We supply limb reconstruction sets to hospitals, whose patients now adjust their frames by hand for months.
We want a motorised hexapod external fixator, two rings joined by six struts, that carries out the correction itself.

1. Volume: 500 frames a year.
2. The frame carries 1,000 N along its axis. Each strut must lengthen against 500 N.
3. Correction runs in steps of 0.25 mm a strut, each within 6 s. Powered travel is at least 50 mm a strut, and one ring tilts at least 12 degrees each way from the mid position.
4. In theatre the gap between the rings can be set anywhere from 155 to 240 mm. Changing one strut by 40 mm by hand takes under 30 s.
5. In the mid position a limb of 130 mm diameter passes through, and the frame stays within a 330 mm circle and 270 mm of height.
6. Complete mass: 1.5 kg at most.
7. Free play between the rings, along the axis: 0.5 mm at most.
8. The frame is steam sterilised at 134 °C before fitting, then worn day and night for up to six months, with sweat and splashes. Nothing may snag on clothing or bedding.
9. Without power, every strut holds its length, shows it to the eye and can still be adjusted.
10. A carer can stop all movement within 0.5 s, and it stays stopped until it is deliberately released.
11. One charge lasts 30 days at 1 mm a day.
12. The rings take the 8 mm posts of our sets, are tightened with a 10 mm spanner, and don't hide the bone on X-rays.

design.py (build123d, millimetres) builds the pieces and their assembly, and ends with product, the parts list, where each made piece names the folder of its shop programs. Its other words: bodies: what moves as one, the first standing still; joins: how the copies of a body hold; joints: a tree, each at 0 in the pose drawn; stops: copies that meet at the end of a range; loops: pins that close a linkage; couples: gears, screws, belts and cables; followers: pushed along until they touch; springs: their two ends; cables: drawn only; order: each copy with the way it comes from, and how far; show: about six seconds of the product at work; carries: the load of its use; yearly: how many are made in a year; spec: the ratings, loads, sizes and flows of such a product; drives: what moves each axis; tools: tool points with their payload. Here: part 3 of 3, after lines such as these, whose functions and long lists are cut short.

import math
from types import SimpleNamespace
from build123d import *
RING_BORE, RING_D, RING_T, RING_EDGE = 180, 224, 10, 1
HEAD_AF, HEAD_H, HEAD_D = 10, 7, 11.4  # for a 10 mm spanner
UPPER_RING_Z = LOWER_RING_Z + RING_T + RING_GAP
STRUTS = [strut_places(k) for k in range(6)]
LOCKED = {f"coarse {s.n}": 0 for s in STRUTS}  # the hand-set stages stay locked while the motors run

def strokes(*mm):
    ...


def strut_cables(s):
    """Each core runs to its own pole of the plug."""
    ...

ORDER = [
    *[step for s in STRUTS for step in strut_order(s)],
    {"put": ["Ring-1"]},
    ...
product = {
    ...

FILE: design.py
    # Each module has its own rails; no cable leaves it.
    #   3.7 V, 1 A: the cell, by three cores (plus, thermistor, minus) to J1, through the 1 A fuse to all that follows. Asleep, the module takes 10 uA.
    #   Charge, 210 mA: a coil behind the front wall and a BQ51050B Qi receiver, which regulates the puck's power and turns it off when the cell is full.
    #     It reads the cell's thermistor itself: no charge under 0 or over 60 C, less under 10 and over 45. It also wakes the controller (P0.14), which ends a charge over 41 C by pulling that input low (P0.31).
    #   3.0 V, 0.25 A, always on: MCP1700 regulator, for the radio controller, the stop's latch and the bridge's logic; switched by Q2 for the encoder.
    #   Motor rail, 3.3 V, 1 A: TLV757 regulator, then DRV8837 bridge (1.8 A) with a 0.1 ohm shunt, by the red and white cores from J2 (1 A a pole). The motor takes 0.54 A rated, 0.6 at the trip, 0.9 stalled.
    #     The regulator is on only while the controller's heartbeat feeds a charge pump: a hung controller loses the motor within 0.2 s, whatever the bridge does.
    #   Stop: a magnet at the front wall of any module closes a normally open reed, which trips a latch; that cuts the motor rail in hardware, and keeps it cut when the magnet has gone.
    #     A module moves only while the other five send "run" by radio ten times a second, so one stop, trip or flat cell halts all six within 0.3 s; the patient's app has a stop button that does the same.
    #     Only the app's command sets the latch again (P0.20). Controller and encoder stay fed: the latch interrupts the controller (P0.18), which counts the motor out, stores its place and raises the alarm.
    #   Encoder, 3 mA: controller inputs P0.11 and P0.12, by the four cores between them. Shunt and cell voltage: analogue inputs.
    #   No brake (the thread locks itself) and no homing: each strut's length is read off its two scales at fitting, and the count is stored whenever the motor stops.
    "cables": [cable for s in STRUTS for cable in strut_cables(s)],
    "order": ORDER,
    "show": [{"light": True, "seconds": 0.4},
             *[{"move": {**LOCKED, **strokes(*mm)}, "seconds": 1.4} for mm in ((23, 23, 23, 23, 23, 23), (20, 20, -5, -20, -20, -5), (-14, 14, -14, 14, -14, 14), (0, 0, 0, 0, 0, 0))]],
    "carries": [{"on": ["Ring-2"], "newtons": 1000}],
    "spec": {"grams": 1500,
             "size": [None, None, UPPER_RING_Z + RING_T + HEAD_H], "volts": 3.7},
}
